Subject: fork end effector for 300 mm wafers

We build wafer transfer robots and need a new fork end effector: a flat, two-pronged hand that carries one 300 mm wafer (0.775 mm thick, 128 g) between carriers and process stations. We expect to take 200 a year, for new robots and as spares, and aim to pay no more than €400 each.

Our wrist brings no air or wiring. It brakes at up to 1 g in any horizontal direction. A wafer picked up 1 mm off centre must settle into place, and none may wander more than 2 mm from centre. Touch only its outer 3 mm, with no metal and no loose fibres. Wafers arrive at up to 100 °C, in a cleanroom.

Carriers hold wafers at 10 mm pitch; leave 1 mm clear above and below, droop included. Over its last 40 mm, where levelling errors add up, the fork may be 4.8 mm high. It may be 210 mm wide and must not reach past the wafer's front edge. Stations hold the wafer on a central table 80 mm across; stay 10 mm clear of it. The tips may drop 0.5 mm further when they take up a wafer. Mass: 350 g at most.

The wrist clamps the root between flat faces with four M4 screws, 40 mm apart along the reach and 36 mm across. Two 4 g6 pins stand on the centre line, one in each screw row. The wafer's centre lies 225 mm ahead of the screw pattern's centre. The root may be 80 mm wide and 4 mm thick, and end 35 mm behind that centre. A refitted fork must return to within 0.3 mm at the wafer's centre. Our technicians must be able to change worn contact surfaces with the fork on the robot.

You and your suppliers cast, mould, turn, weld, print, mill, cut sheet, fire ceramics, plate and anodise, and buy standard parts.

**Design reasoning**

**What the wafer asks of its seat**

The wafer weighs 0.128 × 9.81 = 1.26 N, and braking at 1 g pushes it sideways with the same force. Friction alone would need a coefficient of 1, so plain pads lose. Vacuum pads and a moving edge gripper need air or power, which the wrist doesn't bring. That leaves a passive pocket: the wafer lies on low seats by its edge, and fixed stops fence it in.

The stops stand on a circle of 150.9 mm radius, 0.9 mm outside the wafer. Each is upright to 0.5 mm above the seats. The middle of the wafer's rim is 0.39 mm up, so braking pushes on an upright wall and the wafer shouldn't climb. Above that, the stop leans back 30° from upright and gathers a wafer that lies 1.2 mm off toward the heel, or 1.6 mm toward the tips.

The seats fall inward at 1.5°. A wafer that sags a few tenths of a millimetre over its 150 mm radius slopes much less than that at its edge, so only the rim touches. Its underside starts 0.88 mm above the plate, and I expect about 0.5 mm to be left under the sag.

**Two prongs round the table, stops beside the front edge**

A stop straight ahead of the wafer would reach past its front edge, which is forbidden. Two stops off to the sides do the same job further back. At 85 mm from the centre line the pocket's circle lies only 125 mm ahead of centre, so the fork ends at 132.8 mm, 17 mm short of the wafer's edge.

The opening ends in a 50 mm radius centred 10 mm behind the wafer's centre, and its sides spread toward the tips. The nearest edge is 52 mm from the wafer's centre, which leaves 12 mm round the table. The prongs narrow from the body to 10 mm at the tips, where there is least bending. The body is 190 mm wide, and a 32° flare leads back to a 72 mm root.

At the heel, one arc carries two seats and the rear stops. Separate heel blocks would each need their own location, while one piece keeps seats and stops true to each other.

**Stiff at the root, thin at the tips**

The tips take about 0.67 N of the wafer and the heel 0.59 N. Summing the bending along this outline gives a tip drop of about 13/t³ mm for a flat aluminium plate t mm thick. The outline covers about 383 cm². For a drop of 0.5 mm:

- Stainless steel needs 2.1 mm and weighs about 640 g. Too heavy.
- Titanium needs 2.5 mm and weighs about 420 g. Too heavy.
- Alumina at 2 mm drops 0.3 mm and weighs about 300 g. It meets both limits, but it has to be fired, ground with diamond on both faces and fitted with inserts for the screws. I expect that to use up most of the €400.
- Aluminium needs 3.0 mm and weighs 310 g. With a 2.2 mm support on top, the tips are 5.2 mm high against 4.8 mm allowed.

Aluminium 6061-T6 wins on price if the thickness goes where the bending is. The plate is 2 mm thick round its rim and at the tips, with a keel 1.4 mm deep under the middle. At the root this raises the second moment of area from 48 to about 200 mm⁴. The keel's flat stays 10 mm inside the edge along the body, and it ends about 55 mm before the tips. They are therefore 2 + 2.2 = 4.2 mm high.

The tips should hang 0.4 mm under the fork's own weight and 0.4 mm more under a wafer. Both are estimates still to be measured. Strength doesn't rule: fork and wafer put about 600 N mm on the front row of holes, a nominal 600 × 1.8/160 = 7 MPa. Tripled at a hole's edge that is 21 MPa, against the 95 MPa or so that 6061-T6 bears in fatigue.

**Coming back to the same place**

The keel's flat is the wrist face, and the clamped thickness is 3.4 mm. The rear pin has a round 4 H7 hole. The front pin has a slot along the reach, so that an error in pin spacing can't jam it.

Play is 0.024 mm at most per pin. With the pins 40 mm apart and the wafer's centre 205 mm ahead of the front one, that becomes 0.012 + 205 × 0.024/40 = 0.135 mm to either side. From one extreme to the other it is 0.27 mm.

**What touches the wafer, and how it is held**

The contact pieces are unfilled PPSU: no metal, no fibres, and still stiff well above 100 °C. Acetal is near its limit there, and PEEK would serve at a higher price.

They are screwed down from above, because glued pieces couldn't be changed on the robot. There is no room for nuts under the tips, so the screws hold in threads in the plate. They are DIN 921 M1.6 with large pan heads, sunk flush. At 0.05 N m a screw pulls at most 0.05/(0.2 × 0.0016) = 156 N, less what its locking patch takes of the torque. With a friction coefficient of 0.2 that holds up to 31 N, against a steady 1.26 N from the wafer.

The arc's screws only clamp. A peg in a round hole sets the arc's middle, and two more pegs, 47 mm to either side, stand in crosswise slots. Between 20 and 100 °C the plastic outgrows the aluminium there by 32 × 10⁻⁶ × 47 × 80 = 0.12 mm. Round holes, with 0.05 mm of play to each side, would bind.

A tip block has room for one screw only. A lip over the prong's end sets the block lengthwise and keeps it from turning. Braking pushes the lip away from that end, so there the screw's friction alone holds the block.

**Making two hundred a year**

The plate starts as a laser-cut blank. It is faced equally on both sides, so that released stress doesn't bow it, then finished on a vacuum plate. After drilling, reaming and tapping it is anodised. The threads, pin holes and wrist face stay bare, so that the plate and screws are earthed through the wrist.

At 200 arcs and 400 blocks a year, in three shapes, moulds don't pay. All three are milled from PPSU plate.

**Assembly and service**

Everything goes on from above: the arc and its two screws, then each block and its screw. The arc's screws are 4 mm long and the tips' 3 mm. A long one at a tip would come out under the 2 mm prong, so they must not be mixed. A worn support comes off the same way with the fork still clamped. No cable or hose is needed.

**Check against the brief**

- Braking at 1 g: to be tested on a robot. The screws' 31 N leaves out creep and the knock of a wafer that first crosses its play; both must be worked out for the tip blocks before release. The middle of the wafer's rim meets the upright wall 0.5 − 0.775/2 = 0.11 mm below its top. A 0.4 mm wall would leave only 0.01 mm there, which tolerances can use up. A wall that ended 0.1 mm below that middle would meet the rounded rim at about 15° and lift it with 1.26 × tan 15° = 0.34 N, while one tip carries only 0.67/2 = 0.33 N of weight. With 0.5 mm of lead-in left above its wall, the heel still gathers a wafer 0.9 + 0.5 × tan 30° = 1.19 mm off.
- Settling from 1 mm off: met, 1.2 mm at the worst side.
- Wander under 2 mm: met. It is 0.9 mm toward the heel, 1.1 mm toward the tips and 1.5 mm sideways, where the stops stand oblique.
- Contact in the outer 3 mm, no metal or fibres: met.
- Cleanroom: not shown. The buyer must name the class, and the particles shed as wafers slide into the pocket must be counted.
- 100 °C: not shown in full. The materials suit it, and the slots give the pegs 0.5 mm each way for 0.12 mm of growth. How much clamping force the screws keep as the hot plastic creeps is to be tested.
- Carrier: met. The fork is 5.6 mm high and needs about 6 mm with droop, out of 9.2 mm between wafers. That leaves 1.6 mm on each side.
- Tip height: met, 4.2 mm.
- Width and front edge: met, 190 mm and 17 mm short.
- Table: met, 12 mm clear.
- Drop under a wafer: 0.4 mm estimated; to be tested.
- Mass: met, about 315 g.
- Root: met, 72 mm wide, 3.4 mm thick, ending 30 mm behind the pattern's centre. The four 4.5 mm holes stand 40 × 36 mm apart, centred 225 mm behind the wafer's centre.
- Refitting within 0.3 mm: met, 0.27 mm, with little to spare.
- Changing contacts on the robot: met.
- €400: not costed; quotes for 200 a year are needed. Aluminium and milled supports serve it.

Some weak spots stay open. The PPSU supports insulate, so they don't drain a wafer's charge. The buyer must say whether they have to; if so, they need a static-dissipative plastic without fibres. The low stops won't gather a wafer 2 mm off toward the heel or the tips. The tip screws have only 1.8 mm of thread, and the wall between a tip stop and its screw's counterbore is 0.8 mm at the top; both must be tried over repeated changes. A total hang of 0.8 mm also puts the first bending mode near 20 Hz, so the robot must let the fork settle before it places a wafer. Whether its cycle leaves time for that is still to be asked.

design.py (build123d, millimetres) builds the pieces and their assembly, and ends with product, the parts list, where each made piece names the folder of its shop programs. Its other words: bodies: what moves as one, the first standing still; order: each copy with the way it comes from, and how far; stands: false if it is held, hung or bolted down; mounted: what a wall, door or bench holds; part_of: the larger machine; carries: the load of its use; yearly: how many are made in a year; spec: the ratings, loads, sizes and flows of such a product; tools: tool points with their payload.

FILE: design.py
"""Passive fork end effector for 300 mm wafers: a thin plate, an arc support at the heel, a block on each prong."""

from math import asin, atan2, cos, degrees, hypot, radians, sin, tan

from build123d import *


# The wafer's centre is the origin; the prongs point to +x, and left is +y.

# Wafer pocket, for a SEMI M1 wafer of 300 x 0.775; the fork passes between the wafers of a carrier at 10 pitch
WAFER_D = 300
WAFER_KG = 0.128
POCKET_PLAY = 0.9
POCKET_R = WAFER_D / 2 + POCKET_PLAY
SUPPORT_H = 2.2
SEAT_H = 0.9  # above the plate, at the foot of the stops; a sagging wafer clears the plate by 0.5
SEAT_SLOPE = 1.5  # all four seats lie on one cone, so that only the wafer's rim touches
STOP_FOOT_H = 0.5  # upright to 0.1 above the middle of the wafer's rim, so that braking can't make it climb
LEAD_IN_ANGLE = 30  # from upright, above the foot: it gathers a wafer that lies 1.2 off toward the arc or 1.6 toward the tips

# Fork plate
RIM_T = 2  # all round the edge, and at the tips
# with this keel the tips should hang 0.4 under the fork's own weight and 0.4 more under a wafer
KEEL_H = 1.4
KEEL_INSET = 10  # of its flat from the plate's edge
KEEL_ROOT_INSET = 3
KEEL_CORNER_R = 2
KEEL_FLANK_ANGLE = 30
PLATE_T = RIM_T + KEEL_H
EDGE_BREAK = 0.2
ROOT_X = -255
ROOT_W = 72
ROOT_CORNER_R = 3
FLARE_X = -200
FLARE_ANGLE = 32
BODY_W = 190
BLEND_R = 20
TAPER_X = 0  # the prongs' outer edges draw in from here
TAPER_BLEND_R = 500
TIP_X = 132
TIP_SPAN = 180
TIP_W = 10
TIP_CORNER_R = 1
OPENING_X = -10  # centre of the opening's round end
OPENING_R = 50

# Wrist face, the keel's flat: four M4 clamp screws, and a hole and a slot, both 4 H7, for the wrist's two 4 g6 pins
MOUNT_X = -225
MOUNT_PITCH_X = 40
MOUNT_PITCH_Y = 36
MOUNT_HOLE_D = 4.5
WRIST_PIN_HOLE_D = 4  # with 0.024 of play at most, a refitted fork brings the wafer back within 0.15
SLOT_TRAVEL = 1

# Arc support
ARC_R = 165
ARC_SPAN = 177
ARC_CORNER_R = 0.5
CROWN_R = 158  # the top is flat outside this radius, and falls toward the wafer inside it
CROWN_FALL = 0.3
BAY_R = 154  # two bays set the wall back, and leave a land at the middle and at each end
BAY_FROM = 2
BAY_TO = 31
BAY_CORNER_R = 2
TONGUE_Y = 50
TONGUE_W = 12
TONGUE_R = 144
TONGUE_ROOT_R = 2.5
TONGUE_CORNER_R = 1.5
FIXING_R = 160.8
ARC_SCREW_ANGLE = 10
PEG_ANGLE = 17  # a peg in a hole sets the arc's middle; two more stand in slots, so that it can grow with heat
PEG_HOLE_D = 3
PEG_PLAY = 0.1
PEG_D = PEG_HOLE_D - PEG_PLAY
PEG_H = 1.2
PEG_LEAD_IN = 0.3

# Tip blocks
BLOCK_L = 22
BLOCK_CORNER_R = 0.5
LIP_T = 0.8
LIP_H = 0.8
TIP_SCREW_INSET = 2.6  # from the prong's end
TIP_SCREW_X = TIP_X - TIP_SCREW_INSET
TIP_SCREW_Y = (TIP_SPAN - TIP_W) / 2

# Screws, DIN 921 M1.6 with a locking patch, tightened to 0.05 N m
SCREW_D = 1.6
SCREW_PITCH = 0.35
TIP_SCREW_L = 3  # 1.8 in the prong, whose thread bears five times the screw's 160 N; it ends 0.2 above the underside
ARC_SCREW_L = 4  # 2.8 in the plate
SCREW_HEAD_D = 5
SCREW_HEAD_H = 1
SCREW_SLOT_W = 0.4
SCREW_SLOT_DEPTH = 0.5
SCREW_PLAY = 0.3  # round shank and head: the screws only clamp, the pegs and lips locate
SCREW_HOLE_D = SCREW_D + SCREW_PLAY
COUNTERBORE_D = SCREW_HEAD_D + SCREW_PLAY


def at_heel(radius, angle):
    """A point on the root's side of the wafer, by its angle to the left of the centre line."""
    return (-radius * cos(radians(angle)), radius * sin(radians(angle)))


def seat_height(radius):
    return SEAT_H - (POCKET_R - radius) * tan(radians(SEAT_SLOPE))


def stop_radius(height):
    """On the lead-in of a stop, at that height above the plate."""
    return POCKET_R + (height - SEAT_H - STOP_FOOT_H) * tan(radians(LEAD_IN_ANGLE))


ARC_SCREWS = [at_heel(FIXING_R, side * ARC_SCREW_ANGLE) for side in (1, -1)]
TIP_SCREWS = [(TIP_SCREW_X, side * TIP_SCREW_Y) for side in (1, -1)]
PEGS = [at_heel(FIXING_R, side * PEG_ANGLE) for side in (0, 1, -1)]
MOUNT_HOLES = [(MOUNT_X + i * MOUNT_PITCH_X / 2, j * MOUNT_PITCH_Y / 2) for i in (-1, 1) for j in (-1, 1)]
WRIST_PINS = [(MOUNT_X + i * MOUNT_PITCH_X / 2, 0) for i in (-1, 1)]


def corners_at(sketch, x):
    return sketch.vertices().filter_by(lambda v: abs(v.X - x) < 1e-3)


def plate_outline():
    shoulder_x = FLARE_X + (BODY_W - ROOT_W) / 2 / tan(radians(FLARE_ANGLE))
    inner_tip = (TIP_X, TIP_SPAN / 2 - TIP_W)
    run, rise = inner_tip[0] - OPENING_X, inner_tip[1]
    prong_angle = atan2(rise, run) - asin(OPENING_R / hypot(run, rise))
    throat = (OPENING_X - OPENING_R * sin(prong_angle), OPENING_R * cos(prong_angle))
    left = [(ROOT_X, ROOT_W / 2), (FLARE_X, ROOT_W / 2), (shoulder_x, BODY_W / 2), (TAPER_X, BODY_W / 2),
            (TIP_X, TIP_SPAN / 2), inner_tip, throat]
    right = [(x, -y) for x, y in reversed(left)]
    with BuildSketch() as outline:
        with BuildLine():
            Polyline(*right, *left)
            ThreePointArc(throat, (OPENING_X - OPENING_R, 0), right[0])
        make_face()
        for x, radius in ((ROOT_X, ROOT_CORNER_R), (FLARE_X, BLEND_R), (shoulder_x, BLEND_R),
                          (TAPER_X, TAPER_BLEND_R), (TIP_X, TIP_CORNER_R)):
            fillet(corners_at(outline, x), radius)
    return outline.sketch


def keel_outline():
    """The keel's flat: it follows the plate's edge, ends round in each prong, and runs on under the wrist clamp."""
    with BuildSketch() as keel:
        add(plate_outline())
        offset(amount=-KEEL_INSET - KEEL_CORNER_R, mode=Mode.REPLACE)
        offset(amount=KEEL_CORNER_R)
        with Locations((ROOT_X + KEEL_ROOT_INSET, 0)):
            RectangleRounded(2 * KEEL_INSET, ROOT_W - 2 * KEEL_INSET, KEEL_CORNER_R, align=(Align.MIN, Align.CENTER))
    return keel.sketch


def plate_slots():
    with BuildSketch() as slots:
        with Locations(WRIST_PINS[1]):
            SlotCenterToCenter(SLOT_TRAVEL, WRIST_PIN_HOLE_D)
        with Locations(*PEGS[1:]):
            SlotCenterToCenter(SLOT_TRAVEL, PEG_HOLE_D, rotation=90)
    return slots.sketch


def make_fork_plate():
    with BuildPart() as plate:
        with BuildSketch(Plane.XY.offset(KEEL_H)):
            add(plate_outline())
        extrude(amount=RIM_T, dir=(0, 0, 1))
        chamfer(plate.faces().filter_by(Plane.XY).edges(), EDGE_BREAK)
        extrude(keel_outline(), amount=KEEL_H, dir=(0, 0, 1), taper=KEEL_FLANK_ANGLE - 90)
        extrude(plate_slots(), amount=PLATE_T, mode=Mode.SUBTRACT)
        with Locations(*MOUNT_HOLES):
            Hole(MOUNT_HOLE_D / 2)
        with Locations(WRIST_PINS[0]):
            Hole(WRIST_PIN_HOLE_D / 2)
        with Locations(PEGS[0]):
            Hole(PEG_HOLE_D / 2)
        keel_flat, *_, top = plate.faces().filter_by(Plane.XY).sort_by(Axis.Z)
        chamfer([edge for mouth in keel_flat.inner_wires() + top.inner_wires() for edge in mouth.edges()], EDGE_BREAK)
        with Locations(*ARC_SCREWS, *TIP_SCREWS):
            Hole(SCREW_D / 2)
    return plate.part


def arc_outline():
    with BuildSketch() as hollow:
        Circle(POCKET_R)
        with Locations((0, TONGUE_Y), (0, -TONGUE_Y)):
            Rectangle(2 * ARC_R, TONGUE_W, mode=Mode.SUBTRACT)
        Circle(TONGUE_R)
    with BuildSketch() as arc:
        Circle(ARC_R)
        add(hollow.sketch, mode=Mode.SUBTRACT)
        Rectangle(ARC_R, ARC_SPAN, align=(Align.MAX, Align.CENTER), mode=Mode.INTERSECT)
        for radius, blend in ((POCKET_R, TONGUE_ROOT_R), (TONGUE_R, TONGUE_CORNER_R)):
            fillet(arc.vertices().filter_by(
                lambda v: abs(hypot(v.X, v.Y) - radius) < 1e-3 and abs(abs(v.Y) - TONGUE_Y) < TONGUE_W), blend)
        fillet(arc.vertices().filter_by(lambda v: abs(abs(v.Y) - ARC_SPAN / 2) < 1e-3), ARC_CORNER_R)
    return arc.sketch


def arc_bays():
    with BuildSketch() as bays:
        with BuildLine():
            Polyline(at_heel(BAY_R, BAY_FROM), at_heel(TONGUE_R, BAY_FROM), at_heel(TONGUE_R, BAY_TO), at_heel(BAY_R, BAY_TO))
            RadiusArc(at_heel(BAY_R, BAY_FROM), at_heel(BAY_R, BAY_TO), BAY_R)
        make_face()
        fillet(bays.vertices().filter_by(lambda v: hypot(v.X, v.Y) > POCKET_R), BAY_CORNER_R)
        mirror(about=Plane.XZ)
    return bays.sketch


def pocket_section(rim_h, rim_r):
    """Half section of the wafer's room: the seat's cone, the stop with its lead-in, and the top from there out to rim_r."""
    clear = SUPPORT_H + 1
    inner_r = POCKET_R - BLOCK_L
    with BuildSketch(Plane.XZ) as section:
        Polygon((inner_r, seat_height(inner_r)), (POCKET_R, SEAT_H), (POCKET_R, SEAT_H + STOP_FOOT_H),
                (stop_radius(rim_h), rim_h), (rim_r, SUPPORT_H), (rim_r, clear), (inner_r, clear), align=None)
    return section.sketch


def make_arc_support():
    with BuildPart() as arc:
        extrude(arc_outline(), amount=SUPPORT_H, dir=(0, 0, 1))
        revolve(pocket_section(SUPPORT_H - CROWN_FALL, CROWN_R), Axis.Z, mode=Mode.SUBTRACT)
        with BuildSketch(Plane.XY.offset(SEAT_H)):
            add(arc_bays())
        extrude(amount=SUPPORT_H, mode=Mode.SUBTRACT)
        with Locations(*[(x, y, SUPPORT_H) for x, y in ARC_SCREWS]):
            CounterBoreHole(SCREW_HOLE_D / 2, COUNTERBORE_D / 2, SCREW_HEAD_H)
        with BuildSketch():
            with Locations(*PEGS):
                Circle(PEG_D / 2)
        extrude(amount=-PEG_H)
        chamfer(arc.edges().group_by(Axis.Z)[0], PEG_LEAD_IN)
    return arc.part


def block_outline():
    """The screw's axis is the origin."""
    with BuildSketch() as outline:
        with Locations((TIP_SCREW_INSET + LIP_T, 0)):
            Rectangle(BLOCK_L, TIP_W, align=(Align.MAX, Align.CENTER))
        fillet(outline.vertices(), BLOCK_CORNER_R)
    return outline.sketch


def make_tip_block_left():
    to_wafer = Location((-TIP_SCREW_X, -TIP_SCREW_Y, 0))
    section = pocket_section(SUPPORT_H, CROWN_R).moved(to_wafer)
    with BuildPart() as block:
        extrude(block_outline(), amount=SUPPORT_H)
        with BuildSketch():  # the lip is pushed against the prong's end: it sets the stop, and keeps the block from turning
            add(block_outline())
            split(bisect_by=Plane.YZ.offset(TIP_SCREW_INSET))
        extrude(amount=-LIP_H)
        revolve(section, Axis.Z.located(to_wafer), mode=Mode.SUBTRACT)
        with Locations((0, 0, SUPPORT_H)):
            CounterBoreHole(SCREW_HOLE_D / 2, COUNTERBORE_D / 2, SCREW_HEAD_H)
    return block.part


def make_tip_block_right():
    left = make_tip_block_left()
    with BuildPart() as block:
        add(left)
        mirror(about=Plane.XZ, mode=Mode.REPLACE)
    return block.part


def pan_screw(length):
    with BuildPart() as screw:
        with BuildSketch():
            Circle(SCREW_HEAD_D / 2)
        extrude(amount=SCREW_HEAD_H)
        fillet(screw.edges().group_by(Axis.Z)[-1], SCREW_HEAD_H / 3)
        with BuildSketch():
            Circle(SCREW_D / 2)
        extrude(amount=-length)
        chamfer(screw.edges().group_by(Axis.Z)[0], SCREW_PITCH / 2)
        with BuildSketch(Plane.XY.offset(SCREW_HEAD_H)):
            Rectangle(SCREW_SLOT_W, 2 * SCREW_HEAD_D)
        extrude(amount=-SCREW_SLOT_DEPTH, mode=Mode.SUBTRACT)
    return screw.part


def make_screw():
    return pan_screw(TIP_SCREW_L)


def make_arc_screw():
    return pan_screw(ARC_SCREW_L)


def bought_screw(length):
    return {"bought": f"DIN 921 M{SCREW_D}x{length} slotted large pan head screw, A2, with locking patch",
            "material": "stainless steel 304", "finish": "stainless steel",
            "threads": [{"male": True, "d": SCREW_D, "pitch": SCREW_PITCH, "from": [0, 0, 0], "to": [0, 0, -length]}]}


if __name__ == "__main__":
    screw, arc_screw = make_screw(), make_arc_screw()
    head_z = PLATE_T + SUPPORT_H - SCREW_HEAD_H
    assembly = Compound(children=[
        Location((0, 0, 0)) * make_fork_plate(),  # Fork plate-1
        Location((0, 0, PLATE_T)) * make_arc_support(),  # Arc support-1
        Location((*TIP_SCREWS[0], PLATE_T)) * make_tip_block_left(),  # Tip block left-1
        Location((*TIP_SCREWS[1], PLATE_T)) * make_tip_block_right(),  # Tip block right-1
        *[Location((x, y, head_z)) * arc_screw for x, y in ARC_SCREWS],  # Arc screw
        *[Location((x, y, head_z)) * screw for x, y in TIP_SCREWS],  # Screw
    ])

SUPPORTS = ["Arc support-1", "Tip block left-1", "Tip block right-1"]
WAFER_N = round(WAFER_KG * 9.81, 2)
FROM_ABOVE = {"from": [0, 0, 1], "travel": 20}

product = {
    "name": "300 mm wafer fork end effector",
    "yearly": 200,
    "part_of": "wafer transfer robot",
    "pieces": {
        "Fork plate": {"folder": "fork_plate", "material": "aluminium 6061-T6", "finish": "#f1efcd anodised"},
        # annealed before it is finished
        "Arc support": {"folder": "arc_support", "material": "PPSU", "finish": "#c9bda6 plastic"},
        # Unfilled, so that no fibre meets the wafer
        "Tip block left": {"folder": "tip_block_left", "material": "PPSU", "finish": "black plastic"},
        "Tip block right": {"folder": "tip_block_right", "material": "PPSU", "finish": "black plastic"},
        "Screw": bought_screw(TIP_SCREW_L),
        "Arc screw": bought_screw(ARC_SCREW_L),
    },
    # The fork is rigid and passive: its axes, drives, sensors and cables are the host robot's.
    "bodies": {"fork": ["Fork plate-1", *SUPPORTS]},
    "order": [
        {"put": ["Fork plate-1"]},
        {"put": ["Arc support-1"], **FROM_ABOVE},
        {"put": ["Arc screw-1", "Arc screw-2"], **FROM_ABOVE},
        {"put": ["Tip block left-1"], **FROM_ABOVE},
        {"put": ["Screw-1"], **FROM_ABOVE},
        {"put": ["Tip block right-1"], **FROM_ABOVE},
        {"put": ["Screw-2"], **FROM_ABOVE},
    ],
    "tools": [{"on": "Fork plate-1", "at": [0, 0, PLATE_T + SEAT_H], "payload_kg": WAFER_KG}],
    "carries": [{"on": SUPPORTS, "newtons": WAFER_N}],
    "stands": False,
    "mounted": ["Fork plate-1"],  # by its root alone, clamped to the host's wrist
    "spec": {"size": [TIP_X + LIP_T - ROOT_X, BODY_W, PLATE_T + SUPPORT_H], "grams": 310,
             # Braking at 1 g presses the wafer against one stop.
             "loads": [{"on": "Arc support-1", "newtons": WAFER_N, "way": [-1, 0, 0]},
                       {"on": "Tip block left-1", "newtons": WAFER_N, "way": [1, 0, 0]},
                       {"on": "Tip block right-1", "newtons": WAFER_N, "way": [1, 0, 0]}]},
}
